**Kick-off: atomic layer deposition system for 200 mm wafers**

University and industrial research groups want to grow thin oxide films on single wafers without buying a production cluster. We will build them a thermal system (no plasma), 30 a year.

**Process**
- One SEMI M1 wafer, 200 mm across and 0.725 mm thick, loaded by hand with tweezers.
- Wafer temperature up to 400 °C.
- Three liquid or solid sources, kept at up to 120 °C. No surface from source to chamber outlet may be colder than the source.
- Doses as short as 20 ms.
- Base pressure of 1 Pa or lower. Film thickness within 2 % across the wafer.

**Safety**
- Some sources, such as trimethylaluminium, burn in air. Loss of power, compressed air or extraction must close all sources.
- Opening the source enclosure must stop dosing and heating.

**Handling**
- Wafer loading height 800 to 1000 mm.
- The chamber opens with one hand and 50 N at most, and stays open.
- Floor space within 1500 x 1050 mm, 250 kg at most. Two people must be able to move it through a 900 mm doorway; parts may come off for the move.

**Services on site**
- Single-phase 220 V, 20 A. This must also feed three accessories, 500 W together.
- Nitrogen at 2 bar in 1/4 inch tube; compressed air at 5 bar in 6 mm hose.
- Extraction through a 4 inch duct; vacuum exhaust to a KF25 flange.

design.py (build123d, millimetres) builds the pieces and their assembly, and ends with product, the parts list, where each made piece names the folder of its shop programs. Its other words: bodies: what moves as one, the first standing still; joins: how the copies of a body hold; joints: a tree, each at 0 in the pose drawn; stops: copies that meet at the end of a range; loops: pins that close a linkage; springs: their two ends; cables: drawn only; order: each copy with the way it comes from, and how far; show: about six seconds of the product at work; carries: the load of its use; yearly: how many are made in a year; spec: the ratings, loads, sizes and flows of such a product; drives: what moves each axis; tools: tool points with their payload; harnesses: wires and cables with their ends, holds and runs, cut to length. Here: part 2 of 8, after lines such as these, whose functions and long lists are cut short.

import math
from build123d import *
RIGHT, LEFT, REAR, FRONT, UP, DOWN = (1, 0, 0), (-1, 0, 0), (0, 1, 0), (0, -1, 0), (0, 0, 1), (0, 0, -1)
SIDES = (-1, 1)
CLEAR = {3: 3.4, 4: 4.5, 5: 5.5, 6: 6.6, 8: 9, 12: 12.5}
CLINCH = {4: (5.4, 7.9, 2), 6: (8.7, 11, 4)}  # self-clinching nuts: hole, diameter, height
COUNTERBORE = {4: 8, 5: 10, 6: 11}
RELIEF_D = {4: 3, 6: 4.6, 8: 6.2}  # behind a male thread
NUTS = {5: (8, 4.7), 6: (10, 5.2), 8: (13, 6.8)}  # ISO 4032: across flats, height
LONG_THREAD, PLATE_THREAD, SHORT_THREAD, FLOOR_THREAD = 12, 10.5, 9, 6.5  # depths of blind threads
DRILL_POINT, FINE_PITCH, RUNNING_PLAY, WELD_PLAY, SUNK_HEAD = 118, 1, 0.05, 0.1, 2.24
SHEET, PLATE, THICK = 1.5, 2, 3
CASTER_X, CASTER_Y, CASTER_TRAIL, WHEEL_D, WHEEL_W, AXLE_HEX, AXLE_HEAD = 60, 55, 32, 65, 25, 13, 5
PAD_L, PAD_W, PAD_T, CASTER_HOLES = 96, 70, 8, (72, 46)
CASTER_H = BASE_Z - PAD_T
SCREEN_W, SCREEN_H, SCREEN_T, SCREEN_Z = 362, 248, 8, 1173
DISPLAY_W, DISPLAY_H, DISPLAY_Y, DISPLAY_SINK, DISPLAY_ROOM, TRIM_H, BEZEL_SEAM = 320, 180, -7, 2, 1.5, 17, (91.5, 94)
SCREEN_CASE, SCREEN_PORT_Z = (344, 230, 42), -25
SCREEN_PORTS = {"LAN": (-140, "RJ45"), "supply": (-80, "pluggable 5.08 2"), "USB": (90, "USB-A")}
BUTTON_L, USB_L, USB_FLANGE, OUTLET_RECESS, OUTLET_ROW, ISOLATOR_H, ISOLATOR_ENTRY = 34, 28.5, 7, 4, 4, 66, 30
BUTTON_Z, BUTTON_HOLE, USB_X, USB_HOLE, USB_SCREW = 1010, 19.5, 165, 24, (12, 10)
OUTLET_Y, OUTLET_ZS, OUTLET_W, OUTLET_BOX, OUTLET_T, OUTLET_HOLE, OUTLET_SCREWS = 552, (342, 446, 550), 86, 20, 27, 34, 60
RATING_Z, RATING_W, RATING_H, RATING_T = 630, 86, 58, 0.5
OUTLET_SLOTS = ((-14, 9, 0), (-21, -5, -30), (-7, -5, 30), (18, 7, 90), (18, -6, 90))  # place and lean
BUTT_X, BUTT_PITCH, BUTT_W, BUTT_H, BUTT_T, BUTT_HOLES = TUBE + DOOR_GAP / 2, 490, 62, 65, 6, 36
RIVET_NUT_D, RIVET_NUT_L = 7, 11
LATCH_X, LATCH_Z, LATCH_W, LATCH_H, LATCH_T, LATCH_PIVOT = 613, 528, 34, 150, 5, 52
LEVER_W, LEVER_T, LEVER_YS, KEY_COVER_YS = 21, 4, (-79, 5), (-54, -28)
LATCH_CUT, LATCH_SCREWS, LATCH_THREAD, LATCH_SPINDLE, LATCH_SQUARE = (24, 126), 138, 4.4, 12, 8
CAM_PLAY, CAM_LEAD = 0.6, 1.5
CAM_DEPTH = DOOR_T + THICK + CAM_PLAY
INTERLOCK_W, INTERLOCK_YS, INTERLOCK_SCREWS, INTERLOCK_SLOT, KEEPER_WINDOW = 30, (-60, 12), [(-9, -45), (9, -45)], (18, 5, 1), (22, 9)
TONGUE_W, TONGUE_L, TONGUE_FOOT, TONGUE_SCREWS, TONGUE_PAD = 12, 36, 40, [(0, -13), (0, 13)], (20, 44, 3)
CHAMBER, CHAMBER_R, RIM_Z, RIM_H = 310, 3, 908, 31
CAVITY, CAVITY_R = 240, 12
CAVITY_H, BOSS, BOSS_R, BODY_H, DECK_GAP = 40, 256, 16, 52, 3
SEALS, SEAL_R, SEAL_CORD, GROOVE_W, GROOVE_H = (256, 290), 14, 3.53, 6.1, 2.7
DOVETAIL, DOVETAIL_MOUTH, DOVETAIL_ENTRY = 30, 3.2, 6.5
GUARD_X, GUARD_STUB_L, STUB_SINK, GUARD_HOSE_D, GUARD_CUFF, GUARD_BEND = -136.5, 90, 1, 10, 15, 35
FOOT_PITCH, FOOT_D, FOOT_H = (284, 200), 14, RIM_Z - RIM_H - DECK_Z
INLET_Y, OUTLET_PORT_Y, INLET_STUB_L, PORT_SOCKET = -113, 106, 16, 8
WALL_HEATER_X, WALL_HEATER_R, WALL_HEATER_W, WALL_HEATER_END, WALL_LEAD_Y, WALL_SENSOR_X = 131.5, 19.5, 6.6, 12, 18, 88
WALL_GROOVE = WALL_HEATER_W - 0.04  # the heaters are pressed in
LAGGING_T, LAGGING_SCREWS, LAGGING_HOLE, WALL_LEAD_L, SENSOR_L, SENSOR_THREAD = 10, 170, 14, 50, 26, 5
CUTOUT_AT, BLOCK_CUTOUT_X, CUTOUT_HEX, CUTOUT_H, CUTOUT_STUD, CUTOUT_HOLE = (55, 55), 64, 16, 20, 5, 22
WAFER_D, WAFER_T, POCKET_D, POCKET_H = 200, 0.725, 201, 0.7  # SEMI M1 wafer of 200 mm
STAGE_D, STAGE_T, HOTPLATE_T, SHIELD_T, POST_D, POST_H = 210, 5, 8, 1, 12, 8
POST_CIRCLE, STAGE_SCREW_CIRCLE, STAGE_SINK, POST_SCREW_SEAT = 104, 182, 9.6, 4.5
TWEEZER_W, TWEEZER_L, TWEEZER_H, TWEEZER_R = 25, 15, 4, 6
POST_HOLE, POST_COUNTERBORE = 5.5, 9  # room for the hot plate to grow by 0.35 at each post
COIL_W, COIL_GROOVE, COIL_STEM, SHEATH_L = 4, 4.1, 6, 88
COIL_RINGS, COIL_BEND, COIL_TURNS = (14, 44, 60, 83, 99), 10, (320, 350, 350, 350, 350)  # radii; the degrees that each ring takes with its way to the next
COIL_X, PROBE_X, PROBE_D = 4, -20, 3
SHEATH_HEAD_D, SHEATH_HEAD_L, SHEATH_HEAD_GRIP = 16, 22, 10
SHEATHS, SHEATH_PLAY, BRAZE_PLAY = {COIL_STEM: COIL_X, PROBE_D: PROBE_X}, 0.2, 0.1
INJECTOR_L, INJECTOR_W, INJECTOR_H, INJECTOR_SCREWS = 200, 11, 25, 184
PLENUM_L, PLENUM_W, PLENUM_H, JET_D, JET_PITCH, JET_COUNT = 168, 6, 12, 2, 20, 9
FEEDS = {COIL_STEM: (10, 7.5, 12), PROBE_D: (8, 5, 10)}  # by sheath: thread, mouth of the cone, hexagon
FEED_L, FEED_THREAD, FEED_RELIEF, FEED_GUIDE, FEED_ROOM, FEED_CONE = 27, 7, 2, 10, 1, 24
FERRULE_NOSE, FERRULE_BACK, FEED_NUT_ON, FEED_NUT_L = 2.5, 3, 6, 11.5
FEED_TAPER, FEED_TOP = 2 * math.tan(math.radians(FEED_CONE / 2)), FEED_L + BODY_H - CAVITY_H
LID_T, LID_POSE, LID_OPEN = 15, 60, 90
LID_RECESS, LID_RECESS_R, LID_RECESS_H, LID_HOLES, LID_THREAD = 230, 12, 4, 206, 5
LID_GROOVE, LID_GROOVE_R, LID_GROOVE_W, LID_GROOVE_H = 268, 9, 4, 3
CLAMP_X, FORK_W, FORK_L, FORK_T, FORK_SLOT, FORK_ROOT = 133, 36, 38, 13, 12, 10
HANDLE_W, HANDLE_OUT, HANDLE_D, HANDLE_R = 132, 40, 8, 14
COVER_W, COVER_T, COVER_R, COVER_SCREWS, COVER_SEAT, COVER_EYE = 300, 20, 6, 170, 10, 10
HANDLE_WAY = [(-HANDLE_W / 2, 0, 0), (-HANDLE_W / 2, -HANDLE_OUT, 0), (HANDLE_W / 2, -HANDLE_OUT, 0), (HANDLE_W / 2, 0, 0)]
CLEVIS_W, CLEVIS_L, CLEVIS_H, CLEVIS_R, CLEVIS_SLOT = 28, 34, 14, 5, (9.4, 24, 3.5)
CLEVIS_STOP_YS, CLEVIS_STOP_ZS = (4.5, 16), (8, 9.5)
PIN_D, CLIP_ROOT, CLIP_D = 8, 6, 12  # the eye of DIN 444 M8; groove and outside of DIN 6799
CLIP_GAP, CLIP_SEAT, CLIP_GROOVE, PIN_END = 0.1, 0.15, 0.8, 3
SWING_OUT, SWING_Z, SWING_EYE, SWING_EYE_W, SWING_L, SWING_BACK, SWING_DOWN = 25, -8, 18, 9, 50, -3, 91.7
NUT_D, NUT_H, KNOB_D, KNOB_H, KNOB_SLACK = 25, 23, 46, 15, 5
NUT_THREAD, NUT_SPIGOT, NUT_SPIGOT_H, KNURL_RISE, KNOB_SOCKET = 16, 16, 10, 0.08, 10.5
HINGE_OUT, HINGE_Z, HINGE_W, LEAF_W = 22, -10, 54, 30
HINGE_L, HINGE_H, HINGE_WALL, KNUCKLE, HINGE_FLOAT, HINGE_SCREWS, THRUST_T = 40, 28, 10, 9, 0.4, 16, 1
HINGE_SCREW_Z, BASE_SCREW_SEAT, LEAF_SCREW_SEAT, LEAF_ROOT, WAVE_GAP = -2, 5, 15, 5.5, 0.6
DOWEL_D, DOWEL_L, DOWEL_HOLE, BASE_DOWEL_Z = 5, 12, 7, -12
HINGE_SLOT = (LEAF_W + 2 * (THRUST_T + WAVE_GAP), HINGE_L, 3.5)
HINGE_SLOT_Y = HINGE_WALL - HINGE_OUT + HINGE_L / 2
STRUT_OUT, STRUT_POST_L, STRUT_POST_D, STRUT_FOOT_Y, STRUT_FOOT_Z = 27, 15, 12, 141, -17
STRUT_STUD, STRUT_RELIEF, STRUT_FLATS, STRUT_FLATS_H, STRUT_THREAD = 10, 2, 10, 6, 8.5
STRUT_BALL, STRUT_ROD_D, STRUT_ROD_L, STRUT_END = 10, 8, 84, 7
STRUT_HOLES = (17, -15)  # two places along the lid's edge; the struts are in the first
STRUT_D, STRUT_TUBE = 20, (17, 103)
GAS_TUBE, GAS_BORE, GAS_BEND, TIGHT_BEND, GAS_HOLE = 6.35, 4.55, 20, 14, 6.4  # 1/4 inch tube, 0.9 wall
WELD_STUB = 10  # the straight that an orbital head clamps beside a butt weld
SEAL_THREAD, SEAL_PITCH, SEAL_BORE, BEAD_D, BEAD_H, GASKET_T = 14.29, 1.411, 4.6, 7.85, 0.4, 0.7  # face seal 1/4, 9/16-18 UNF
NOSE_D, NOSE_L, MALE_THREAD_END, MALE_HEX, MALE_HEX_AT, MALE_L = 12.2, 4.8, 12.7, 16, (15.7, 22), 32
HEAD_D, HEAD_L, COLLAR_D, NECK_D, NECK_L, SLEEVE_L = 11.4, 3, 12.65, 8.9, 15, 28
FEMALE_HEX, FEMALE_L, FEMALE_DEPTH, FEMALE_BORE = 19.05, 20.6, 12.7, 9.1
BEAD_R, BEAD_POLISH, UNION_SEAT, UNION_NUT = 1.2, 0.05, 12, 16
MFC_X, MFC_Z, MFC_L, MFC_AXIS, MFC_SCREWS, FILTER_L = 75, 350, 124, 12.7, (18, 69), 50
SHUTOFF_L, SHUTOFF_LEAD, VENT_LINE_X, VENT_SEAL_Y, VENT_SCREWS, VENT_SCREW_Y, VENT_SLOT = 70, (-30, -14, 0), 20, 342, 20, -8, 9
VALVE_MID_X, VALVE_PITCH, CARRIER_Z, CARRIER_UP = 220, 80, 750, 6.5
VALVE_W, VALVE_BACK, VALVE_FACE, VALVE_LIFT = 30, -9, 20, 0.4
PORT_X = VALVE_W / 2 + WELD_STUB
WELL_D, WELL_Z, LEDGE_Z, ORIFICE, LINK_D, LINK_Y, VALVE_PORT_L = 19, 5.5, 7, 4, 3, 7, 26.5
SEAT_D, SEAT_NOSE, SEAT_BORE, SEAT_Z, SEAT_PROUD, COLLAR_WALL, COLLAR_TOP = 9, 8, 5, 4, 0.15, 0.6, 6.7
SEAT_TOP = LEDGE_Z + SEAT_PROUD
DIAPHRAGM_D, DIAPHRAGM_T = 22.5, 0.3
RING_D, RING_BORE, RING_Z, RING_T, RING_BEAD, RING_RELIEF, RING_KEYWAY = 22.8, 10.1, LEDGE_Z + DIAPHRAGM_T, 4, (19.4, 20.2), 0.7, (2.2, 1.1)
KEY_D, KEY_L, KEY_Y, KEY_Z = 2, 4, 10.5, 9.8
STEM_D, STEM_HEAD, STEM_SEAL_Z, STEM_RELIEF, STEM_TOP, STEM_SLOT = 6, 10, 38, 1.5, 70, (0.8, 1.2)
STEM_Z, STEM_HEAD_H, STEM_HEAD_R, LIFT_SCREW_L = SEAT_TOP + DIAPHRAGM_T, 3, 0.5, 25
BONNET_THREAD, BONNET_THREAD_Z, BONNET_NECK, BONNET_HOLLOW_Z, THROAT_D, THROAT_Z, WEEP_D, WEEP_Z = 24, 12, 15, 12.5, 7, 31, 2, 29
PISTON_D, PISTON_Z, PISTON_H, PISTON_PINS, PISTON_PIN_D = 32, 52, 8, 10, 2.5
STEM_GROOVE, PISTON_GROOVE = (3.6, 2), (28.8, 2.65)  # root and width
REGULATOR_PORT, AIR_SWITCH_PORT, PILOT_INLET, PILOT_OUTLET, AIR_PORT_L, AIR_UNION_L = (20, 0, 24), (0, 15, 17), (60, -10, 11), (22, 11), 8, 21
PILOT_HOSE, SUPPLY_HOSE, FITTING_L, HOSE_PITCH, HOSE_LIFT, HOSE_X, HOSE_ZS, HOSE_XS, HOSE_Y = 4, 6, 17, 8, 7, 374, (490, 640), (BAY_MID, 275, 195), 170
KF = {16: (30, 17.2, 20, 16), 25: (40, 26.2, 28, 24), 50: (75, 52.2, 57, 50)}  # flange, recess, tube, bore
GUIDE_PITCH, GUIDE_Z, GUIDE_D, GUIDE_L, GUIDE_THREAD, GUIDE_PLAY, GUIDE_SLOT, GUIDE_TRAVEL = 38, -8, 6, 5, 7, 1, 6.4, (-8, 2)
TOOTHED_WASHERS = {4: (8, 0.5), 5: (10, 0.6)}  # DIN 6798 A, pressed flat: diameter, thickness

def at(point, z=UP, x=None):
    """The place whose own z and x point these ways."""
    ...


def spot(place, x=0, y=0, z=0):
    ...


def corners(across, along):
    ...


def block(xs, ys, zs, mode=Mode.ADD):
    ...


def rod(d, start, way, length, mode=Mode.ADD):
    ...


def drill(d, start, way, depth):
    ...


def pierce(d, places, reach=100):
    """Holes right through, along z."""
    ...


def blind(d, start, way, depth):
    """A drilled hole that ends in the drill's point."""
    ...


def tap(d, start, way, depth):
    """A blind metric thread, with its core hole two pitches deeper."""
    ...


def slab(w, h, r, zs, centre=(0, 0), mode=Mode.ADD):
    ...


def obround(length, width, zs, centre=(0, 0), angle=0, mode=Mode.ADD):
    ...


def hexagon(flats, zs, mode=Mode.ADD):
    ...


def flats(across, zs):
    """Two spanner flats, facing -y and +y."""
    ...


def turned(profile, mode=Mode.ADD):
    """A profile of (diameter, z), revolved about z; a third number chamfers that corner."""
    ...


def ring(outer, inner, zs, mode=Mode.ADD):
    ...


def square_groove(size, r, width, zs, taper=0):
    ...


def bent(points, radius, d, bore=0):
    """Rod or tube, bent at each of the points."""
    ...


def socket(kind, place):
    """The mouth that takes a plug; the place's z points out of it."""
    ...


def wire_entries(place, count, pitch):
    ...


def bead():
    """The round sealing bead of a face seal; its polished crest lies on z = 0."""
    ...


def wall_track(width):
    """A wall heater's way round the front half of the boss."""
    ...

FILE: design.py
def make_chamber():
    with BuildPart() as part:
        slab(CHAMBER, CHAMBER, CHAMBER_R, (-RIM_H, 0))
        slab(BOSS, BOSS, BOSS_R, (-BODY_H, -RIM_H))
        slab(CAVITY, CAVITY, CAVITY_R, (-CAVITY_H, 0), mode=Mode.SUBTRACT)
        # Dovetail grooves keep the O-rings in when the lid lifts
        for size in SEALS:
            square_groove(size, SEAL_R, GROOVE_W, (-GROOVE_H, 0), DOVETAIL)
            square_groove(size, SEAL_R, DOVETAIL_MOUTH, (-GROOVE_H, 0))
            drill(DOVETAIL_ENTRY, (0, size / 2, 0), DOWN, GROOVE_H)
        # The stubs of the inlet and of the line that pumps the gap between the O-rings are welded from the vacuum side
        pierce(GAS_HOLE, [(0, INLET_Y), (GUARD_X, 0)])
        # The outlet, with its weld socket
        pierce(KF[25][3], [(0, OUTLET_PORT_Y)])
        drill(KF[25][2] + WELD_PLAY, (0, OUTLET_PORT_Y, -BODY_H), UP, PORT_SOCKET)
        # The feedthroughs of heater and thermocouple are welded from the vacuum side
        for sheath, x in SHEATHS.items():
            pierce(FEEDS[sheath][0] + WELD_PLAY, [(x, 0)])
        # The wall heaters lie under the rim, all round
        for turn in (0, 180):
            extrude(Pos(0, 0, -RIM_H) * Rot(Z=turn) * wall_track(WALL_GROOVE), WALL_HEATER_W, dir=UP, mode=Mode.SUBTRACT)
        for side in SIDES:
            tap(4, (side * INJECTOR_SCREWS / 2, INLET_Y, -CAVITY_H), DOWN, FLOOR_THREAD)
            tap(5, (side * HINGE_SCREWS / 2, CHAMBER / 2, HINGE_Z + HINGE_SCREW_Z), FRONT, LONG_THREAD)
            tap(6, (side * CHAMBER / 2, STRUT_FOOT_Y, STRUT_FOOT_Z), (-side, 0, 0), LONG_THREAD)
        for place in STAGE_POSTS:
            tap(4, spot(place, z=-CAVITY_H), DOWN, FLOOR_THREAD)
        for x, y in corners(LAGGING_SCREWS, LAGGING_SCREWS):
            tap(4, (x, y, -BODY_H), UP, FLOOR_THREAD)
        for x, y in corners(*FOOT_PITCH):
            tap(6, (x, y, -RIM_H), UP, PLATE_THREAD)
        tap(6, (WALL_SENSOR_X, 0, -BODY_H), UP, FLOOR_THREAD)
        tap(4, (*CUTOUT_AT, -BODY_H), UP, FLOOR_THREAD)
        blind(DOWEL_D, (0, CHAMBER / 2, HINGE_Z + BASE_DOWEL_Z), FRONT, DOWEL_HOLE)
    return part.part


def make_chamber_foot():
    with BuildPart() as part:
        ring(FOOT_D, CLEAR[6], (0, FOOT_H))
    return part.part


def make_lid():
    with BuildPart() as part:
        slab(CHAMBER, CHAMBER, CHAMBER_R, (0, LID_T))
        slab(LID_RECESS, LID_RECESS, LID_RECESS_R, (0, LID_RECESS_H), mode=Mode.SUBTRACT)
        square_groove(LID_GROOVE, LID_GROOVE_R, LID_GROOVE_W, (0, LID_GROOVE_H))
        for x, y in corners(LID_HOLES, LID_HOLES):
            tap(4, (x, y, LID_RECESS_H), UP, LID_THREAD)
        for x, y in corners(COVER_SCREWS, COVER_SCREWS):
            tap(4, (x, y, LID_T), DOWN, FLOOR_THREAD)
        for side in SIDES:
            tap(6, (side * HINGE_SCREWS / 2, CHAMBER / 2, LID_T / 2), FRONT, LONG_THREAD)
            for y in STRUT_HOLES:
                tap(6, (side * CHAMBER / 2, y, LID_T / 2), (-side, 0, 0), LONG_THREAD)
        blind(DOWEL_D, (0, CHAMBER / 2, LID_T / 2), FRONT, DOWEL_HOLE)
    return part.part


def make_lid_fork():
    with BuildPart() as part:
        block((-FORK_W / 2, FORK_W / 2), (-FORK_L, 0), (-FORK_T, 0))
        obround(2 * (FORK_L - FORK_ROOT), FORK_SLOT, (-FORK_T, 0), (0, -FORK_L), 90, Mode.SUBTRACT)
    return part.part


def make_lid_handle():
    with BuildPart() as part:
        bent(HANDLE_WAY, HANDLE_R, HANDLE_D)
    return part.part


def make_clevis():
    """About its pin; a bridge behind the bolt stops it just past upright, where it stays."""
    with BuildPart() as part:
        block((-CLEVIS_W / 2, CLEVIS_W / 2), (SWING_OUT - CLEVIS_L, SWING_OUT), (-CLEVIS_H / 2, CLEVIS_H / 2))
        fillet(part.edges().filter_by(Axis.X).group_by(Axis.Y)[0], CLEVIS_R)
        block((-CLEVIS_W / 2, CLEVIS_W / 2), CLEVIS_STOP_YS, (0, CLEVIS_STOP_ZS[1]))
        slab(*CLEVIS_SLOT, (-CLEVIS_H / 2, CLEVIS_STOP_ZS[0]), mode=Mode.SUBTRACT)
        drill(PIN_D, (-CLEVIS_W / 2, 0, 0), RIGHT, CLEVIS_W)
    return part.part


def clip_grooves(grip):
    return [(side * (grip / 2 + CLIP_GAP), side * (grip / 2 + CLIP_GAP + CLIP_GROOVE)) for side in SIDES]


def grooved_pin(grip):
    """A pin with a groove for a DIN 6799 clip at each side of its grip."""
    with BuildPart() as part:
        Cylinder((PIN_D - RUNNING_PLAY) / 2, grip + 2 * PIN_END)
        chamfer(part.edges().filter_by(GeomType.CIRCLE), 0.4)
        for span in clip_grooves(grip):
            ring(PIN_D, CLIP_ROOT, span, Mode.SUBTRACT)
    return part.part


def make_clevis_pin():
    return grooved_pin(CLEVIS_W)


def make_hinge_pin():
    return grooved_pin(HINGE_W)


def make_clamp_nut():
    """Brass, so that it doesn't seize on the stainless bolt; its knurled spigot is pressed into the knob."""
    spigot, top = NUT_SPIGOT + KNURL_RISE, NUT_H + NUT_SPIGOT_H
    with BuildPart() as part:
        turned([(0, 0), (NUT_D, 0), (NUT_D, NUT_H, 0.3), (spigot, NUT_H), (spigot, top, 0.5), (0, top)])
        fillet(part.edges().sort_by(Axis.Z)[0], 2)
        pierce(8, [(0, 0)])
        blind(CLEAR[8], (0, 0, top), DOWN, top - NUT_THREAD)
    return part.part


def make_clamp_knob():
    with BuildPart() as part:
        turned([(0, KNOB_SOCKET), (NUT_SPIGOT, KNOB_SOCKET), (NUT_SPIGOT, 0, 0.5), (KNOB_D, 0, 0.8), (KNOB_D, KNOB_H, 0.8), (0, KNOB_H)])
    return part.part


def make_hinge_base():
    """About the pin; the floor of its slot stops the leaf when the lid stands upright."""
    with BuildPart() as part:
        block((-HINGE_W / 2, HINGE_W / 2), (-HINGE_OUT, HINGE_L - HINGE_OUT), (KNUCKLE - HINGE_H, KNUCKLE))
        slab(*HINGE_SLOT, (-KNUCKLE, KNUCKLE), (0, HINGE_SLOT_Y), Mode.SUBTRACT)
        drill(PIN_D, (-HINGE_W / 2, 0, 0), RIGHT, HINGE_W)
        for side in SIDES:
            mouth = (side * HINGE_SCREWS / 2, HINGE_WALL - HINGE_OUT, HINGE_SCREW_Z)
            drill(CLEAR[5], mouth, FRONT, HINGE_WALL)
            drill(COUNTERBORE[5], mouth, FRONT, HINGE_WALL - BASE_SCREW_SEAT)
        blind(DOWEL_D, (0, -HINGE_OUT, BASE_DOWEL_Z), REAR, DOWEL_HOLE)
    return part.part


def make_hinge_leaf():
    """About the pin, with the lid shut; its eye is slotted by half of what the O-rings stand proud,
    so that the pin holds the clamped lid's rear down on both rings and vacuum can still draw it on to the rim."""
    top = LID_T - HINGE_Z
    with BuildPart() as part:
        with BuildSketch(Plane.YZ) as side_view:
            Polygon((-HINGE_OUT, top), (-HINGE_OUT, -HINGE_Z), (-KNUCKLE, -HINGE_Z), (-KNUCKLE, 0), (KNUCKLE, 0), (KNUCKLE, top), align=None)
            fillet(side_view.vertices().sort_by_distance((-KNUCKLE, -HINGE_Z, 0))[0], LEAF_ROOT)
            Circle(KNUCKLE)
            with Locations((0, -HINGE_FLOAT / 2)):
                SlotCenterToCenter(HINGE_FLOAT, PIN_D, rotation=90, mode=Mode.SUBTRACT)
        extrude(amount=LEAF_W / 2, both=True)
        for side in SIDES:
            mouth = (side * HINGE_SCREWS / 2, KNUCKLE, top - LID_T / 2)
            drill(CLEAR[6], mouth, FRONT, KNUCKLE + HINGE_OUT)
            drill(COUNTERBORE[6], mouth, FRONT, KNUCKLE + HINGE_OUT - LEAF_SCREW_SEAT)
        blind(DOWEL_D, (0, -HINGE_OUT, top - LID_T / 2), REAR, DOWEL_HOLE)
    return part.part


def make_strut_post():
    """Holds a strut's ball away from the hot chamber."""
    with BuildPart() as part:
        turned([(0, -STRUT_STUD), (6, -STRUT_STUD, 0.8), (6, -STRUT_RELIEF), (RELIEF_D[6], -STRUT_RELIEF), (RELIEF_D[6], 0), (STRUT_POST_D, 0, 0.3),
                (STRUT_POST_D, STRUT_POST_L, 0.3), (0, STRUT_POST_L)])
        flats(STRUT_FLATS, (STRUT_POST_L - STRUT_FLATS_H, STRUT_POST_L))
        tap(6, (0, 0, STRUT_POST_L), DOWN, STRUT_THREAD)
    return part.part


# Bought parts on the outside

def lid_seal(size):
    with BuildPart() as part:
        with BuildSketch(mode=Mode.PRIVATE) as line:
            RectangleRounded(size, size, SEAL_R)
        with BuildSketch(Plane(origin=line.wire() @ 0, z_dir=line.wire() % 0)):
            Circle(SEAL_CORD / 2)
        sweep(path=line.wire())
    return part.part


def make_inner_seal():
    return lid_seal(SEALS[0])


def make_outer_seal():
    return lid_seal(SEALS[1])


def make_lid_cover():
    """Its screws sit deep in their eyelets, where no finger meets the hot heads."""
    with BuildPart() as part:
        slab(COVER_W, COVER_W, COVER_R, (0, COVER_T))
        pierce(CLEAR[4], corners(COVER_SCREWS, COVER_SCREWS))
        for x, y in corners(COVER_SCREWS, COVER_SCREWS):
            drill(COVER_EYE, (x, y, COVER_T), DOWN, COVER_T - COVER_SEAT)
    return part.part


def make_swing_bolt():
    with BuildPart() as part:
        rod(SWING_EYE, (-SWING_EYE_W / 2, 0, 0), RIGHT, SWING_EYE_W)
        rod(8, (0, 0, 0), UP, SWING_L)
        drill(PIN_D, (-SWING_EYE_W / 2, 0, 0), RIGHT, SWING_EYE_W)
    return part.part


def make_strut_ball():
    """The ball at the origin, its stud toward -z."""
    with BuildPart() as part:
        Sphere(STRUT_BALL / 2)
        rod(6, (0, 0, 0), DOWN, STRUT_OUT - STRUT_POST_L + STRUT_END)
        hexagon(10, (STRUT_POST_L - STRUT_OUT, -8.5))
    return part.part


def make_strut_socket():
    """Round the ball, open toward +x, its neck toward +z."""
    with BuildPart() as part:
        Sphere(7.5, rotation=(0, 0, 90))
        rod(10, (0, 0, 0), UP, STRUT_TUBE[0])
        Sphere(STRUT_BALL / 2 + RUNNING_PLAY, rotation=(0, 0, 90), mode=Mode.SUBTRACT)
        drill(8, (0, 0, 0), RIGHT, 8)
        drill(6, (0, 0, STRUT_TUBE[0]), DOWN, SHORT_THREAD)
    return part.part


def make_strut_tube():
    with BuildPart() as part:
        rod(STRUT_D, (0, 0, STRUT_TUBE[0]), UP, STRUT_TUBE[1] - STRUT_TUBE[0])
        fillet(part.edges().filter_by(GeomType.CIRCLE), 1.5)
        with Locations((0, 0, STRUT_TUBE[1] - 18)):
            Torus(STRUT_D / 2 + 0.4, 1.1, mode=Mode.SUBTRACT)
        rod(6, (0, 0, STRUT_TUBE[0]), DOWN, STRUT_END)
        drill(STRUT_ROD_D + 2 * RUNNING_PLAY, (0, 0, STRUT_TUBE[1]), DOWN, STRUT_ROD_L - 1)
    return part.part


def make_strut_rod():
    """From its ball along +z."""
    with BuildPart() as part:
        rod(STRUT_ROD_D, (0, 0, STRUT_TUBE[0]), UP, STRUT_ROD_L)
        rod(6, (0, 0, STRUT_TUBE[0]), DOWN, STRUT_END)
    return part.part


def make_caster_plate():
    with BuildPart() as part:
        slab(92, 66, 8, (CASTER_H - 3, CASTER_H))
        rod(54, (0, 0, CASTER_H - 3), DOWN, 5)
        rod(12, (0, 0, CASTER_H - 3), DOWN, 14)
        rod(20, (0, 0, CASTER_H - 15), DOWN, 2)
        pierce(CLEAR[6], corners(*CASTER_HOLES))
    return part.part


def make_caster_fork():
    """It trails toward +x, where the brake's pedal stands out."""
    crown = CASTER_H - 15
    with BuildPart() as part:
        with BuildSketch(Plane.XZ):
            Polygon((-26, crown + 2), (-26, crown - 10), (CASTER_TRAIL - 15, crown - 30), (CASTER_TRAIL - 15, WHEEL_D / 2), (CASTER_TRAIL + 15, WHEEL_D / 2),
                    (CASTER_TRAIL + 15, crown - 6), (62, crown - 6), (62, crown + 2), align=None)
            with Locations((CASTER_TRAIL, WHEEL_D / 2)):
                Circle(15)
        extrude(amount=WHEEL_W / 2 + 5, both=True)
        block((-30, 70), (-WHEEL_W / 2 - 2.5, WHEEL_W / 2 + 2.5), (0, crown), Mode.SUBTRACT)
        rod(58, (0, 0, crown), UP, 7)
        pierce(12.1, [(0, 0)])
        with BuildSketch(Plane.XZ):
            Polygon((60, crown + 2), (60, crown - 1), (76, crown - 2), (88, crown - 12), (91, crown - 10), (78, crown + 1), align=None)
        extrude(amount=13, both=True)
        rod(8, (CASTER_TRAIL, -WHEEL_W / 2 - 5, WHEEL_D / 2), REAR, WHEEL_W + 10)
        for side in SIDES:
            with BuildSketch(Plane(at((CASTER_TRAIL, side * (WHEEL_W / 2 + 5), WHEEL_D / 2), (0, side, 0)))):
                RegularPolygon(AXLE_HEX / 2, 6, major_radius=False)
            extrude(amount=AXLE_HEAD)
            rod(6, (56, side * (WHEEL_W / 2 + 5), crown - 2), (0, side, 0), 1.5)  # the pedal's rivet
    return part.part


def make_caster_wheel():
    with BuildPart() as part:
        Cylinder(WHEEL_D / 2, WHEEL_W)
        fillet(part.edges().filter_by(GeomType.CIRCLE), 4)
        Cylinder(10, WHEEL_W + 4.8)
        pierce(8.1, [(0, 0)])
    return part.part


def butt_leaf(side, knuckles):
    """A leaf of the door's hinge on z = 0, its pin along y."""
    slab(BUTT_W / 2 - BUTT_T - 0.3, BUTT_H, 2, (0, BUTT_T), (side * (BUTT_W / 2 + BUTT_T + 0.3) / 2, 0))
    for a, b in knuckles:
        rod(2 * BUTT_T - 0.4, (0, a, BUTT_T), REAR, b - a)
        block((0, side * (BUTT_T + 3)), (a, b), (0.5, BUTT_T))
    with Locations(*[(side * BUTT_HOLES / 2, end * BUTT_HOLES / 2, BUTT_T) for end in SIDES]):
        CounterSinkHole(CLEAR[5] / 2, 5.6, counter_sink_angle=90)


def make_frame_leaf():
    with BuildPart() as part:
        butt_leaf(-1, [(-BUTT_H / 2, -14), (14, BUTT_H / 2)])
        rod(6, (0, -BUTT_H / 2, BUTT_T), REAR, BUTT_H)
    return part.part


def make_door_leaf():
    with BuildPart() as part:
        butt_leaf(1, [(-13.95, 13.95)])
        drill(6.1, (0, -BUTT_H / 2, BUTT_T), REAR, BUTT_H)
    return part.part


def make_latch_body():
    with BuildPart() as part:
        slab(LATCH_W, LATCH_H, 10, (0, LATCH_T))
        fillet(part.edges().group_by(Axis.Z)[-1], 1.5)
        slab(LATCH_CUT[0] - 0.4, LATCH_CUT[1] - 0.4, 2, (0.1 - CAM_DEPTH, 0))
        # The keyhole's cover lies flush below the lever, and ends in a round thumb rest
        block((-LEVER_W / 2, LEVER_W / 2), KEY_COVER_YS, (LATCH_T, LATCH_T + LEVER_T))
        rod(LEVER_W, (0, KEY_COVER_YS[0], LATCH_T), UP, LEVER_T / 2)
        pierce(LATCH_SPINDLE + 2 * RUNNING_PLAY, [(0, LATCH_PIVOT)])
        for side in SIDES:
            drill(3, (0, side * LATCH_SCREWS / 2, 0), UP, LATCH_THREAD)
    return part.part


def make_latch_lever():
    """About its spindle, which ends in a square."""
    back, square = LATCH_T + 2 * RUNNING_PLAY, (-LATCH_SQUARE / 2, LATCH_SQUARE / 2)
    with BuildPart() as part:
        rod(LEVER_W, (0, LEVER_YS[1], back), UP, LEVER_T)
        block((-LEVER_W / 2, LEVER_W / 2), LEVER_YS, (back, back + LEVER_T))
        fillet(part.edges().group_by(Axis.Z)[-1], 1)
        rod(LATCH_SPINDLE, (0, 0, back), DOWN, back + CAM_DEPTH)
        block(square, square, (0.2 - CAM_DEPTH - THICK, 0))
        drill(5, (0, 0, -CAM_DEPTH - THICK), UP, 13)
    return part.part


def make_latch_cam():
    with BuildPart() as part:
        obround(54, 18, (-THICK, 0), (18, 0))
        chamfer(part.edges().group_by(Axis.Z)[-1], CAM_LEAD)
        Box(LATCH_SQUARE + 2 * RUNNING_PLAY, LATCH_SQUARE + 2 * RUNNING_PLAY, 2 * THICK, mode=Mode.SUBTRACT)
    return part.part


def make_door_interlock():
    """About the slot in its face; the tongue forces both contacts open as it leaves."""
    with BuildPart() as part:
        block((-INTERLOCK_W / 2, INTERLOCK_W / 2), INTERLOCK_YS, (-INTERLOCK_W, 0))
        slab(*INTERLOCK_SLOT, (5 - INTERLOCK_W, 0), mode=Mode.SUBTRACT)
        for x, y in INTERLOCK_SCREWS:
            drill(4, (x, y, 0), DOWN, SHORT_THREAD)
    return part.part


def make_interlock_tongue():
    with BuildPart() as part:
        slab(TONGUE_W, TONGUE_FOOT, 2, (0, PLATE))
        block((-TONGUE_W / 2, TONGUE_W / 2), (-PLATE / 2, PLATE / 2), (0, TONGUE_L))
        pierce(CLEAR[4], TONGUE_SCREWS)
    return part.part


def make_touchscreen():
    with BuildPart() as part:
        slab(SCREEN_W, SCREEN_H, 3, (0, SCREEN_T))
        slab(*SCREEN_CASE[:2], 2, (-SCREEN_CASE[2], 0))
        slab(DISPLAY_W + 2 * DISPLAY_ROOM, DISPLAY_H + 2 * DISPLAY_ROOM, 1, (SCREEN_T - DISPLAY_SINK, SCREEN_T), (0, DISPLAY_Y), Mode.SUBTRACT)
        block((-SCREEN_W / 2, SCREEN_W / 2), (-SCREEN_H / 2, TRIM_H - SCREEN_H / 2), (SCREEN_T - DISPLAY_SINK, SCREEN_T), Mode.SUBTRACT)
        block((-SCREEN_W / 2, SCREEN_W / 2), BEZEL_SEAM, (SCREEN_T - 1, SCREEN_T), Mode.SUBTRACT)
        for place in SCREEN_CLIPS:
            drill(4, spot(place), UP, SHORT_THREAD)
        for name, (_, kind) in SCREEN_PORTS.items():
            socket(kind, SCREEN_SOCKETS[name])
    return part.part


def make_screen_glass():
    with BuildPart() as part:
        slab(DISPLAY_W, DISPLAY_H, 1, (SCREEN_T - DISPLAY_SINK, SCREEN_T - 0.5), (0, DISPLAY_Y))
    return part.part


def make_screen_trim():
    with BuildPart() as part:
        slab(SCREEN_W, TRIM_H, 3, (SCREEN_T - DISPLAY_SINK, SCREEN_T), (0, (TRIM_H - SCREEN_H) / 2))
    return part.part


def make_screen_clip():
    """Screwed to the screen's back; its leg bears on the fascia."""
    with BuildPart() as part:
        block((-7, 15), (-8, 8), (-2, 0))
        block((12, 15), (-8, 8), (0, SCREEN_CASE[2] - SHEET))
        pierce(CLEAR[4], [(0, 0)])
    return part.part


def make_button_body():
    with BuildPart() as part:
        turned([(0, -BUTTON_L), (16, -BUTTON_L), (16, -16), (19, -16), (19, 0), (23, 0), (23, 1), (20, 2.5), (15.1, 2.5), (15.1, -8), (0, -8)])
        wire_entries(*BUTTON_POLES)
    return part.part


def make_button_cap():
    with BuildPart() as part:
        rod(15, (0, 0, -6), UP, 9)
        fillet(part.edges().sort_by(Axis.Z)[-1], 0.8)
    return part.part


def make_usb_socket():
    """Its flange lies behind the fascia."""
    with BuildPart() as part:
        slab(32, 28, 3, (-SHEET - USB_FLANGE, -SHEET))
        rod(USB_HOLE - 0.4, (0, 0, -USB_L), UP, 30)
        block((-6.3, 6.3), (-2.6, 2.6), (-9, 2), Mode.SUBTRACT)
        pierce(3, [(side * USB_SCREW[0], side * USB_SCREW[1]) for side in SIDES])
    return part.part


def make_mains_outlet():
    with BuildPart() as part:
        slab(OUTLET_W, OUTLET_W, 3, (0, OUTLET_BOX))
        slab(OUTLET_W + 2, OUTLET_W + 2, 3, (OUTLET_BOX, OUTLET_T))
        fillet(part.edges().group_by(Axis.Z)[-1], 1.5)
        with Locations(*[Pos(x, y, OUTLET_T) * Rot(Z=lean) for x, y, lean in OUTLET_SLOTS]):
            Box(2.2, 7.5, 20, mode=Mode.SUBTRACT)
        with BuildSketch(Plane.YZ.offset(OUTLET_W / 2)):  # the seams of two knock-outs, one within the other
            for wide, deep in ((28, 16), (16, 10)):
                Rectangle(wide, deep, align=(Align.CENTER, Align.MIN))
                with Locations((0, 2)):
                    Rectangle(wide - 2, deep - 3, align=(Align.CENTER, Align.MIN), mode=Mode.SUBTRACT)
        extrude(amount=-1.5, mode=Mode.SUBTRACT)
        drill(OUTLET_HOLE, (0, 0, 0), UP, OUTLET_RECESS)
        for row in OUTLET_POLES.values():
            wire_entries(*row)
        for side in SIDES:
            drill(4, (side * OUTLET_SCREWS / 2, 0, 0), UP, PLATE_THREAD)
    return part.part


def make_rating_plate():
    with BuildPart() as part:
        slab(RATING_W, RATING_H, 2, (0, RATING_T))
    return part.part


def make_gas_union():
    """Bulkhead union with its outer nut; the panel's face is z = 0."""
    with BuildPart() as part:
        hexagon(16, (0, 6))
        rod(12, (0, 0, 12), DOWN, 36)
        hexagon(14, (11, 22))
        rod(12, (0, 0, 22), UP, 3)
        pierce(GAS_BORE, [(0, 0)])
        drill(GAS_TUBE, (0, 0, 25), DOWN, 15)
        drill(GAS_TUBE, (0, 0, -UNION_SEAT), DOWN, 15)
    return part.part


def make_union_nut():
    with BuildPart() as part:
        hexagon(14, (0, 13))
        drill(12, (0, 0, 0), UP, 8)
        pierce(GAS_TUBE, [(0, 0)])
    return part.part


def make_air_union():
    with BuildPart() as part:
        hexagon(15, (0, 4))
        rod(12, (0, 0, 10), DOWN, 28)
        rod(10, (0, 0, 13), DOWN, 13 + AIR_UNION_L)
        pierce(4, [(0, 0)])
        drill(SUPPLY_HOSE, (0, 0, 13), DOWN, 14)
        drill(SUPPLY_HOSE, (0, 0, -AIR_UNION_L), UP, 14)
    return part.part


# Fasteners and seals

def cap_screw(d, length):
    head, key = {3: (5.5, 2.5), 4: (7, 3), 5: (8.5, 4), 6: (10, 5), 8: (13, 6)}[d]
    with BuildPart() as part:
        rod(head, (0, 0, 0), UP, d)
        rod(d, (0, 0, 0), DOWN, length)
        hexagon(key, (0.45 * d, d), Mode.SUBTRACT)
    return part.part


def vented_screw(d, length):
    """Drilled through, so that its blind hole is pumped with the chamber."""
    with BuildPart() as part:
        add(cap_screw(d, length))
        pierce(1.2, [(0, 0)])
    return part.part


def pan_screw(d, length):
    head, high = {3: (5.6, 2.4), 4: (8, 3.1), 5: (9.5, 3.7)}[d]
    with BuildPart() as part:
        rod(head, (0, 0, 0), UP, high)
        chamfer(part.edges().sort_by(Axis.Z)[-1], high / 3)
        rod(d, (0, 0, 0), DOWN, length)
        with Locations(Pos(0, 0, high), Pos(0, 0, high) * Rot(Z=90)):
            Box(d, d / 5, high, mode=Mode.SUBTRACT)
    return part.part


def sunk_screw(d, length):
    with BuildPart() as part:
        turned([(0, -length), (d, -length), (d, (1 - SUNK_HEAD) * d / 2), (SUNK_HEAD * d, 0), (0, 0)])
        hexagon({4: 2.5, 5: 3}[d], (-0.44 * d, 0), Mode.SUBTRACT)
    return part.part


def hex_bolt(d, length):
    flats, high = {6: (10, 4), 8: (13, 5.3)}[d]
    with BuildPart() as part:
        hexagon(flats, (0, high))
        rod(d, (0, 0, 0), DOWN, length)
    return part.part


def flange_bolt(d, length):
    """DIN 6921, serrated under its flange."""
    flats, across, high = {5: (8, 11.8, 5.4), 8: (13, 18, 8.1)}[d]
    with BuildPart() as part:
        rod(across, (0, 0, 0), UP, d / 5)
        hexagon(flats, (0, high))
        rod(d, (0, 0, 0), DOWN, length)
    return part.part


def make_guide_screw():
    with BuildPart() as part:
        turned([(0, -GUIDE_THREAD), (5, -GUIDE_THREAD), (5, 0), (GUIDE_D, 0), (GUIDE_D, GUIDE_L), (10, GUIDE_L), (10, GUIDE_L + 4.5), (0, GUIDE_L + 4.5)])
        hexagon(3, (GUIDE_L + 2, GUIDE_L + 4.5), Mode.SUBTRACT)
    return part.part


def make_toothed_screw():
    """M4 x 8; its captive toothed washer locks it and bites through the coat."""
    across, thick = TOOTHED_WASHERS[4]
    screw = Pos(0, 0, thick) * pan_screw(4, 8)
    with BuildPart() as part:
        rod(across, (0, 0, 0), UP, thick)
        add(screw)
    return part.part


def make_locking_nut():
    """ISO 7040 M8."""
    flats, high = NUTS[8]
    with BuildPart() as part:
        hexagon(flats, (0, high))
        turned([(0, high), (12.2, high), (10.4, 9.2), (0, 9.2)])
        pierce(8, [(0, 0)])
    return part.part


def hex_nut(d, flats, high):
    with BuildPart() as part:
        hexagon(flats, (0, high))
        pierce(d, [(0, 0)])
    return part.part


def sleeve(outer, inner, high):
    with BuildPart() as part:
        ring(outer, inner, (0, high))
    return part.part


def clinch_nut(d):
    hole, across, high = CLINCH[d]
    with BuildPart() as part:
        turned([(d, -0.9), (hole, -0.9), (hole, 0), (across, 0), (across, high), (d, high)])
    return part.part


def make_rivet_nut():
    with BuildPart() as part:
        ring(RIVET_NUT_D, 5, (-RIVET_NUT_L, 0))
    return part.part


def make_e_clip():
    with BuildPart() as part:
        ring(CLIP_D, CLIP_ROOT, (0, 0.7))
        block((0, CLIP_D), (-0.42 * CLIP_ROOT, 0.42 * CLIP_ROOT), (0, 0.7), Mode.SUBTRACT)
    return part.part


def o_ring(bore, cord):
    with BuildPart() as part:
        Torus((bore + cord) / 2, cord / 2)
    return part.part

# Stage and chamber heating

def coil_way(aside=0):
    """The heater's way from its stem outward, or a line so far outside it: points, each with the radius of the arc that leads there.
    Each ring is left on a tangent; two lie close beside the posts and one at the rim, where heat is lost."""
    def polar(r, angle):
        return Vector(r, 0).rotate(Axis.Z, angle)

    first, start, bend = COIL_RINGS[0], 180, COIL_BEND + aside
    way = [(polar(COIL_X + aside, 0), 0), (Vector((COIL_X - first) / 2, (COIL_X + first) / 2 + aside), (COIL_X + first) / 2 + aside)]
    way.append((polar(first + aside, start), way[-1][1]))
    for r, following, turn in zip(COIL_RINGS, COIL_RINGS[1:] + COIL_RINGS[-1:], COIL_TURNS):
        end = start + turn
        leave = end - math.degrees(math.acos((r - COIL_BEND) / (following - COIL_BEND)))
        way += [(polar(r + aside, start + (leave - start) * k / 3), r + aside) for k in (1, 2, 3)]
        if following > r:
            way += [(polar(following - COIL_BEND, end) + polar(bend, leave), 0), (polar(following + aside, end), bend)]
        start = end
    return way


def coil_track(width):
    outer, inner = coil_way(width / 2), coil_way(-width / 2)
    with BuildSketch(mode=Mode.PRIVATE) as track:
        with BuildLine():
            for way in (outer, inner):
                for (start, _), (end, r) in zip(way, way[1:]):
                    RadiusArc(start, end, -r) if r else Line(start, end)
            for k in (0, -1):
                Line(outer[k][0], inner[k][0])
        make_face()
        with Locations(coil_way()[-1][0]):
            Circle(width / 2)
    return track.sketch


def make_hot_plate():
    """Heater and thermocouple are vacuum-brazed into it; its three screws are only snug, so that it slides on the posts as it heats."""
    with BuildPart() as part:
        rod(STAGE_D, (0, 0, 0), UP, HOTPLATE_T)
        extrude(Pos(0, 0, HOTPLATE_T) * coil_track(COIL_GROOVE), COIL_W, dir=DOWN, mode=Mode.SUBTRACT)
        for sheath, x in SHEATHS.items():
            pierce(sheath + BRAZE_PLAY, [(x, 0)])
        pierce(POST_HOLE, STAGE_POSTS)
        for place in STAGE_POSTS:
            drill(POST_COUNTERBORE, spot(place, z=HOTPLATE_T), DOWN, POST_SCREW_SEAT)
        pierce(4, STAGE_SCREWS)
    return part.part


def make_stage():
    """Pocket for a SEMI M1 wafer of 200 mm, with a notch for tweezers at the front."""
    with BuildPart() as part:
        rod(STAGE_D, (0, 0, 0), UP, STAGE_T)
        drill(POCKET_D, (0, 0, STAGE_T), DOWN, POCKET_H)
        slab(TWEEZER_W, 2 * TWEEZER_L, TWEEZER_R, (STAGE_T - TWEEZER_H, STAGE_T), (0, -STAGE_D / 2), Mode.SUBTRACT)
        with Locations(*[place * Pos(0, 0, STAGE_T - POCKET_H) for place in STAGE_SCREWS]):
            CounterSinkHole(CLEAR[4] / 2, STAGE_SINK / 2, counter_sink_angle=90)
    return part.part


def make_stage_heater():
    with BuildPart() as part:
        extrude(coil_track(COIL_W), COIL_W, dir=DOWN)
        rod(COIL_STEM, (COIL_X, 0, 0), DOWN, SHEATH_L)
    return part.part


def make_stage_probe():
    with BuildPart() as part:
        rod(PROBE_D, (0, 0, 0), DOWN, SHEATH_L)
    return part.part


def sheath_head(sheath):
    """Clamps on the sheath and takes its bare pins in screw terminals; with it off, the sheath passes nut, ferrule and feedthrough. About the sheath's end."""
    with BuildPart() as part:
        rod(SHEATH_HEAD_D, (0, 0, 0), UP, SHEATH_HEAD_L - SHEATH_HEAD_GRIP)
        hexagon(sheath + 4, (-SHEATH_HEAD_GRIP, 0))
        drill(sheath, (0, 0, 0), DOWN, SHEATH_HEAD_GRIP)
    return part.part


def make_stage_post():
    return sleeve(POST_D, CLEAR[4], POST_H)


def make_heat_shield():
    with BuildPart() as part:
        with BuildSketch() as outline:
            Circle(STAGE_D / 2)
            with Locations((0, OUTLET_PORT_Y)):
                Circle(KF[25][0] / 2, mode=Mode.SUBTRACT)
            fillet(outline.vertices().group_by(Axis.Y)[-1], 3)
        extrude(amount=SHIELD_T)
        pierce(POST_HOLE, STAGE_POSTS)
        for sheath, x in SHEATHS.items():
            pierce(sheath + 2, [(x, 0)])
    return part.part


def make_injector():
    """Lies over the inlet and spreads the gas across the wafer's width."""
    with BuildPart() as part:
        block((-INJECTOR_L / 2, INJECTOR_L / 2), (-INJECTOR_W / 2, INJECTOR_W / 2), (0, INJECTOR_H))
        obround(PLENUM_L, PLENUM_W, (0, PLENUM_H), mode=Mode.SUBTRACT)
        with GridLocations(JET_PITCH, 0, JET_COUNT, 1):
            Hole(JET_D / 2)
        pierce(CLEAR[4], [(side * INJECTOR_SCREWS / 2, 0) for side in SIDES])
    return part.part


def feedthrough(sheath):
    """A bored-through compression fitting; above its guide the bore is wide enough to be pumped."""
    d, mouth, across = FEEDS[sheath]
    guide, root, neck = sheath + SHEATH_PLAY, d - 1.5 * FINE_PITCH, FEED_THREAD + FEED_RELIEF
    with BuildPart() as part:
        hexagon(across, (0, FEED_TOP))
        turned([(guide, (mouth - guide) / FEED_TAPER), (mouth, 0), (d, 0, 0.7), (d, FEED_THREAD), (root, FEED_THREAD), (root, neck), (across + 2, neck, 0.9),
                (across + 2, FEED_L), (d, FEED_L), (d, FEED_TOP, 0.3), (guide, FEED_TOP)], Mode.INTERSECT)
        blind(sheath + FEED_ROOM, (0, 0, FEED_TOP), DOWN, FEED_TOP - FEED_GUIDE)
    return part.part


def make_heater_feedthrough():
    return feedthrough(COIL_STEM)


def make_probe_feedthrough():
    return feedthrough(PROBE_D)


def ferrule(sheath):
    """Graphite bears the stage's heat, and lets the sheath go when the nut is slackened."""
    mouth = FEEDS[sheath][1]
    with BuildPart() as part:
        turned([(sheath, -FERRULE_BACK), (mouth + FERRULE_BACK * FEED_TAPER, -FERRULE_BACK), (mouth - FERRULE_NOSE * FEED_TAPER, FERRULE_NOSE), (sheath, FERRULE_NOSE)])
    return part.part


def ferrule_nut(sheath):
    d, _, across = FEEDS[sheath]
    with BuildPart() as part:
        hexagon(across, (FEED_NUT_ON - FEED_NUT_L, FEED_NUT_ON))
        drill(d, (0, 0, -FERRULE_BACK), UP, FEED_NUT_L)
        pierce(sheath + SHEATH_PLAY, [(0, 0)])
    return part.part


def lagging(t, screw_hole):
    with BuildPart() as part:
        slab(BOSS, BOSS, BOSS_R, (-t, 0))
        for sheath, x in SHEATHS.items():
            pierce(FEEDS[sheath][2] + 4, [(x, 0)])
        for y, width in ((INLET_Y, 20), (OUTLET_PORT_Y, KF[25][0] + 2)):
            obround(BOSS - 2 * abs(y) + width, width, (-t, 0), (0, math.copysign(BOSS / 2, y)), 90, Mode.SUBTRACT)
        pierce(LAGGING_HOLE, [(side * WALL_SENSOR_X, 0) for side in SIDES])
        pierce(CUTOUT_HOLE, [CUTOUT_AT, (GUARD_X, 0)])
        pierce(screw_hole, corners(LAGGING_SCREWS, LAGGING_SCREWS))
    return part.part


def make_lagging_pad():
    return lagging(LAGGING_T, COUNTERBORE[4])


def make_lagging_cover():
    return lagging(SHEET, CLEAR[4])


def make_wall_heater():
    with BuildPart() as part:
        extrude(wall_track(WALL_HEATER_W), WALL_HEATER_W, dir=UP)
        rod(WALL_HEATER_W - 1, (-WALL_HEATER_X, -WALL_LEAD_Y, 0), DOWN, WALL_LEAD_L)
    return part.part


def make_screw_in_sensor():
    with BuildPart() as part:
        rod(6, (0, 0, 0), DOWN, SENSOR_THREAD)
        hexagon(8, (0, 16))
        rod(4.5, (0, 0, 0), UP, SENSOR_L)
    return part.part


def make_cutout():
    with BuildPart() as part:
        rod(4, (0, 0, 0), DOWN, CUTOUT_STUD)
        hexagon(CUTOUT_HEX, (0, 5))
        rod(CUTOUT_HEX - 1, (0, 0, 0), UP, CUTOUT_H)
    return part.part


def make_wafer():
    with BuildPart() as part:
        rod(WAFER_D, (0, 0, 0), UP, WAFER_T)
        with Locations(Pos(0, -WAFER_D / 2 - 1) * Rot(Z=45)):
            Box(2 * math.sqrt(2), 2 * math.sqrt(2), 4, mode=Mode.SUBTRACT)
    return part.part


# Gas

def make_male_connector():
    """Face seal 1/4, male, with a tail to weld."""
    with BuildPart() as part:
        hexagon(MALE_HEX, (0, MALE_L))
        turned([(SEAL_BORE, BEAD_H), (NOSE_D, BEAD_H, 0.2), (NOSE_D, NOSE_L), (SEAL_THREAD, NOSE_L + 1), (SEAL_THREAD, MALE_THREAD_END), (NOSE_D, MALE_THREAD_END),
                (NOSE_D, MALE_HEX_AT[0]), (MALE_HEX + 3, MALE_HEX_AT[0], 1.3), (MALE_HEX + 3, MALE_HEX_AT[1], 1.3), (GAS_TUBE, MALE_HEX_AT[1]), (GAS_TUBE, MALE_L),
                (SEAL_BORE, MALE_L)], Mode.INTERSECT)
        bead()
    return part.part


def make_seal_gland():
    """Face seal 1/4, the gland of the female side."""
    with BuildPart() as part:
        turned([(SEAL_BORE, BEAD_H), (HEAD_D, BEAD_H), (HEAD_D, HEAD_L), (COLLAR_D, HEAD_L), (COLLAR_D, NOSE_L), (NECK_D, NOSE_L), (NECK_D, NECK_L),
                (GAS_TUBE, NECK_L), (GAS_TUBE, SLEEVE_L), (SEAL_BORE, SLEEVE_L)])
        bead()
    return part.part


def make_seal_nut():
    """About its gland's bead."""
    with BuildPart() as part:
        hexagon(FEMALE_HEX, (-FEMALE_DEPTH, FEMALE_L - FEMALE_DEPTH))
        drill(SEAL_THREAD, (0, 0, 0), DOWN, FEMALE_DEPTH)
        drill(13, (0, 0, 0), UP, NOSE_L)
        pierce(FEMALE_BORE, [(0, 0)])
    return part.part


def valve_body(back, staked, screws=()):
    """Vapour comes from -y up through the seat; the well round the seat opens into the carrier's bore, which runs along x. Each port ends in a stub for a butt weld.
    The seat lies in a groove, whose outer collar is staked in over its shoulder."""
    lip = SEAT_NOSE if staked else SEAT_D
    ports = [((0, -PORT_X, 0), REAR)] + [((side * PORT_X, CARRIER_UP, 0), (-side, 0, 0)) for side in SIDES]
    with BuildPart() as part:
        block((-VALVE_W / 2, VALVE_W / 2), (-VALVE_W / 2, VALVE_W / 2), (back, VALVE_FACE))
        for d, floor in ((BONNET_THREAD, BONNET_THREAD_Z), (BONNET_THREAD - FINE_PITCH, LEDGE_Z)):
            drill(d, (0, 0, floor), UP, VALVE_W)
        turned([(0, COLLAR_TOP), (SEAT_BORE, COLLAR_TOP), (SEAT_BORE, SEAT_Z), (SEAT_D, SEAT_Z), (SEAT_D, WELL_Z), (lip, COLLAR_TOP), (lip + 2 * COLLAR_WALL, COLLAR_TOP),
                (SEAT_D + 2 * COLLAR_WALL, WELL_Z), (WELL_D, WELL_Z), (WELL_D, LEDGE_Z), (0, LEDGE_Z)], Mode.SUBTRACT)
        blind(ORIFICE, (0, 0, COLLAR_TOP), DOWN, COLLAR_TOP)
        blind(LINK_D, (0, LINK_Y, WELL_Z), DOWN, WELL_Z)
        for mouth, way in ports:
            rod(GAS_TUBE, mouth, way, WELD_STUB)
            blind(SEAL_BORE, mouth, way, VALVE_PORT_L)
        drill(KEY_D, (0, 0, KEY_Z), REAR, VALVE_W)
        for x, y in screws:
            tap(4, (x, y, back), UP, SHORT_THREAD)
    return part.part


def make_pulse_valve_body(staked=True):
    return valve_body(VALVE_BACK, staked)


def make_vent_valve_body(staked=True):
    """In the carrier line ahead of the manifold, so that the chamber is vented through its clean inlet; its back lies on the gas panel."""
    return valve_body(-MFC_AXIS, staked, [(side * VENT_SCREWS / 2, VENT_SCREW_Y) for side in SIDES])


def make_valve_seat():
    """Walled in on both sides, so that it is tight on the collar when hot and on the nozzle when cold; the spring, less the diaphragm's push and the seals' drag, loads its face with 3 MPa, and PFA bears 4.8 at 200 C."""
    with BuildPart() as part:
        turned([(SEAT_BORE, SEAT_Z), (SEAT_D, SEAT_Z), (SEAT_D, WELL_Z), (SEAT_NOSE, COLLAR_TOP), (SEAT_NOSE, SEAT_TOP), (SEAT_BORE, SEAT_TOP)])
    return part.part


def make_diaphragm():
    """Three whole leaves, domed by 0.7 when free. The seat stops them short of flat, so that they rise with the stem against vacuum."""
    underside = [(0, SEAT_TOP), (SEAT_NOSE, SEAT_TOP), (WELL_D, LEDGE_Z), (DIAPHRAGM_D, LEDGE_Z)]
    with BuildPart() as part:
        turned(underside + [(d, z + DIAPHRAGM_T) for d, z in underside[::-1]])
    return part.part


def make_clamp_ring():
    """Its bead seals the diaphragm's rim on the ledge; a pin in its keyway holds it still while the bonnet is screwed down on it."""
    (inner, outer), (key_w, key_h), low, top = RING_BEAD, RING_KEYWAY, RING_Z + RING_RELIEF, RING_Z + RING_T
    with BuildPart() as part:
        turned([(RING_BORE, low), (inner - 2 * RING_RELIEF, low), (inner, RING_Z), (outer, RING_Z), (outer + 2 * RING_RELIEF, low), (RING_D, low), (RING_D, top), (RING_BORE, top)])
        block((-key_w / 2, key_w / 2), (RING_D / 2 - key_h, RING_D), (RING_Z, top), Mode.SUBTRACT)
    return part.part


def parallel_pin(d, length):
    with BuildPart() as part:
        rod(d, (0, 0, 0), UP, length)
    return part.part


def seal_groove(outer, root, width, z):
    ring(outer, root, (z - width / 2, z + width / 2), Mode.SUBTRACT)


def make_valve_stem():
    """Its button, wider than the seat, presses the diaphragm on all of it; a screwdriver in its slot holds it while the piston is screwed on."""
    shank, root, neck = STEM_D - RUNNING_PLAY, PISTON_Z + STEM_RELIEF, STEM_Z + STEM_HEAD_H
    with BuildPart() as part:
        turned([(0, STEM_Z), (STEM_HEAD, STEM_Z), (STEM_HEAD, neck, 0.3), (shank, neck), (shank, PISTON_Z, 0.3), (RELIEF_D[4], PISTON_Z), (RELIEF_D[4], root), (4, root),
                (4, STEM_TOP, 0.5), (0, STEM_TOP)])
        fillet(part.edges().sort_by(Axis.Z)[0], STEM_HEAD_R)
        seal_groove(STEM_D, *STEM_GROOVE, STEM_SEAL_Z)
        block((-STEM_D, STEM_D), (-STEM_SLOT[0] / 2, STEM_SLOT[0] / 2), (STEM_TOP - STEM_SLOT[1], STEM_TOP), Mode.SUBTRACT)
    return part.part
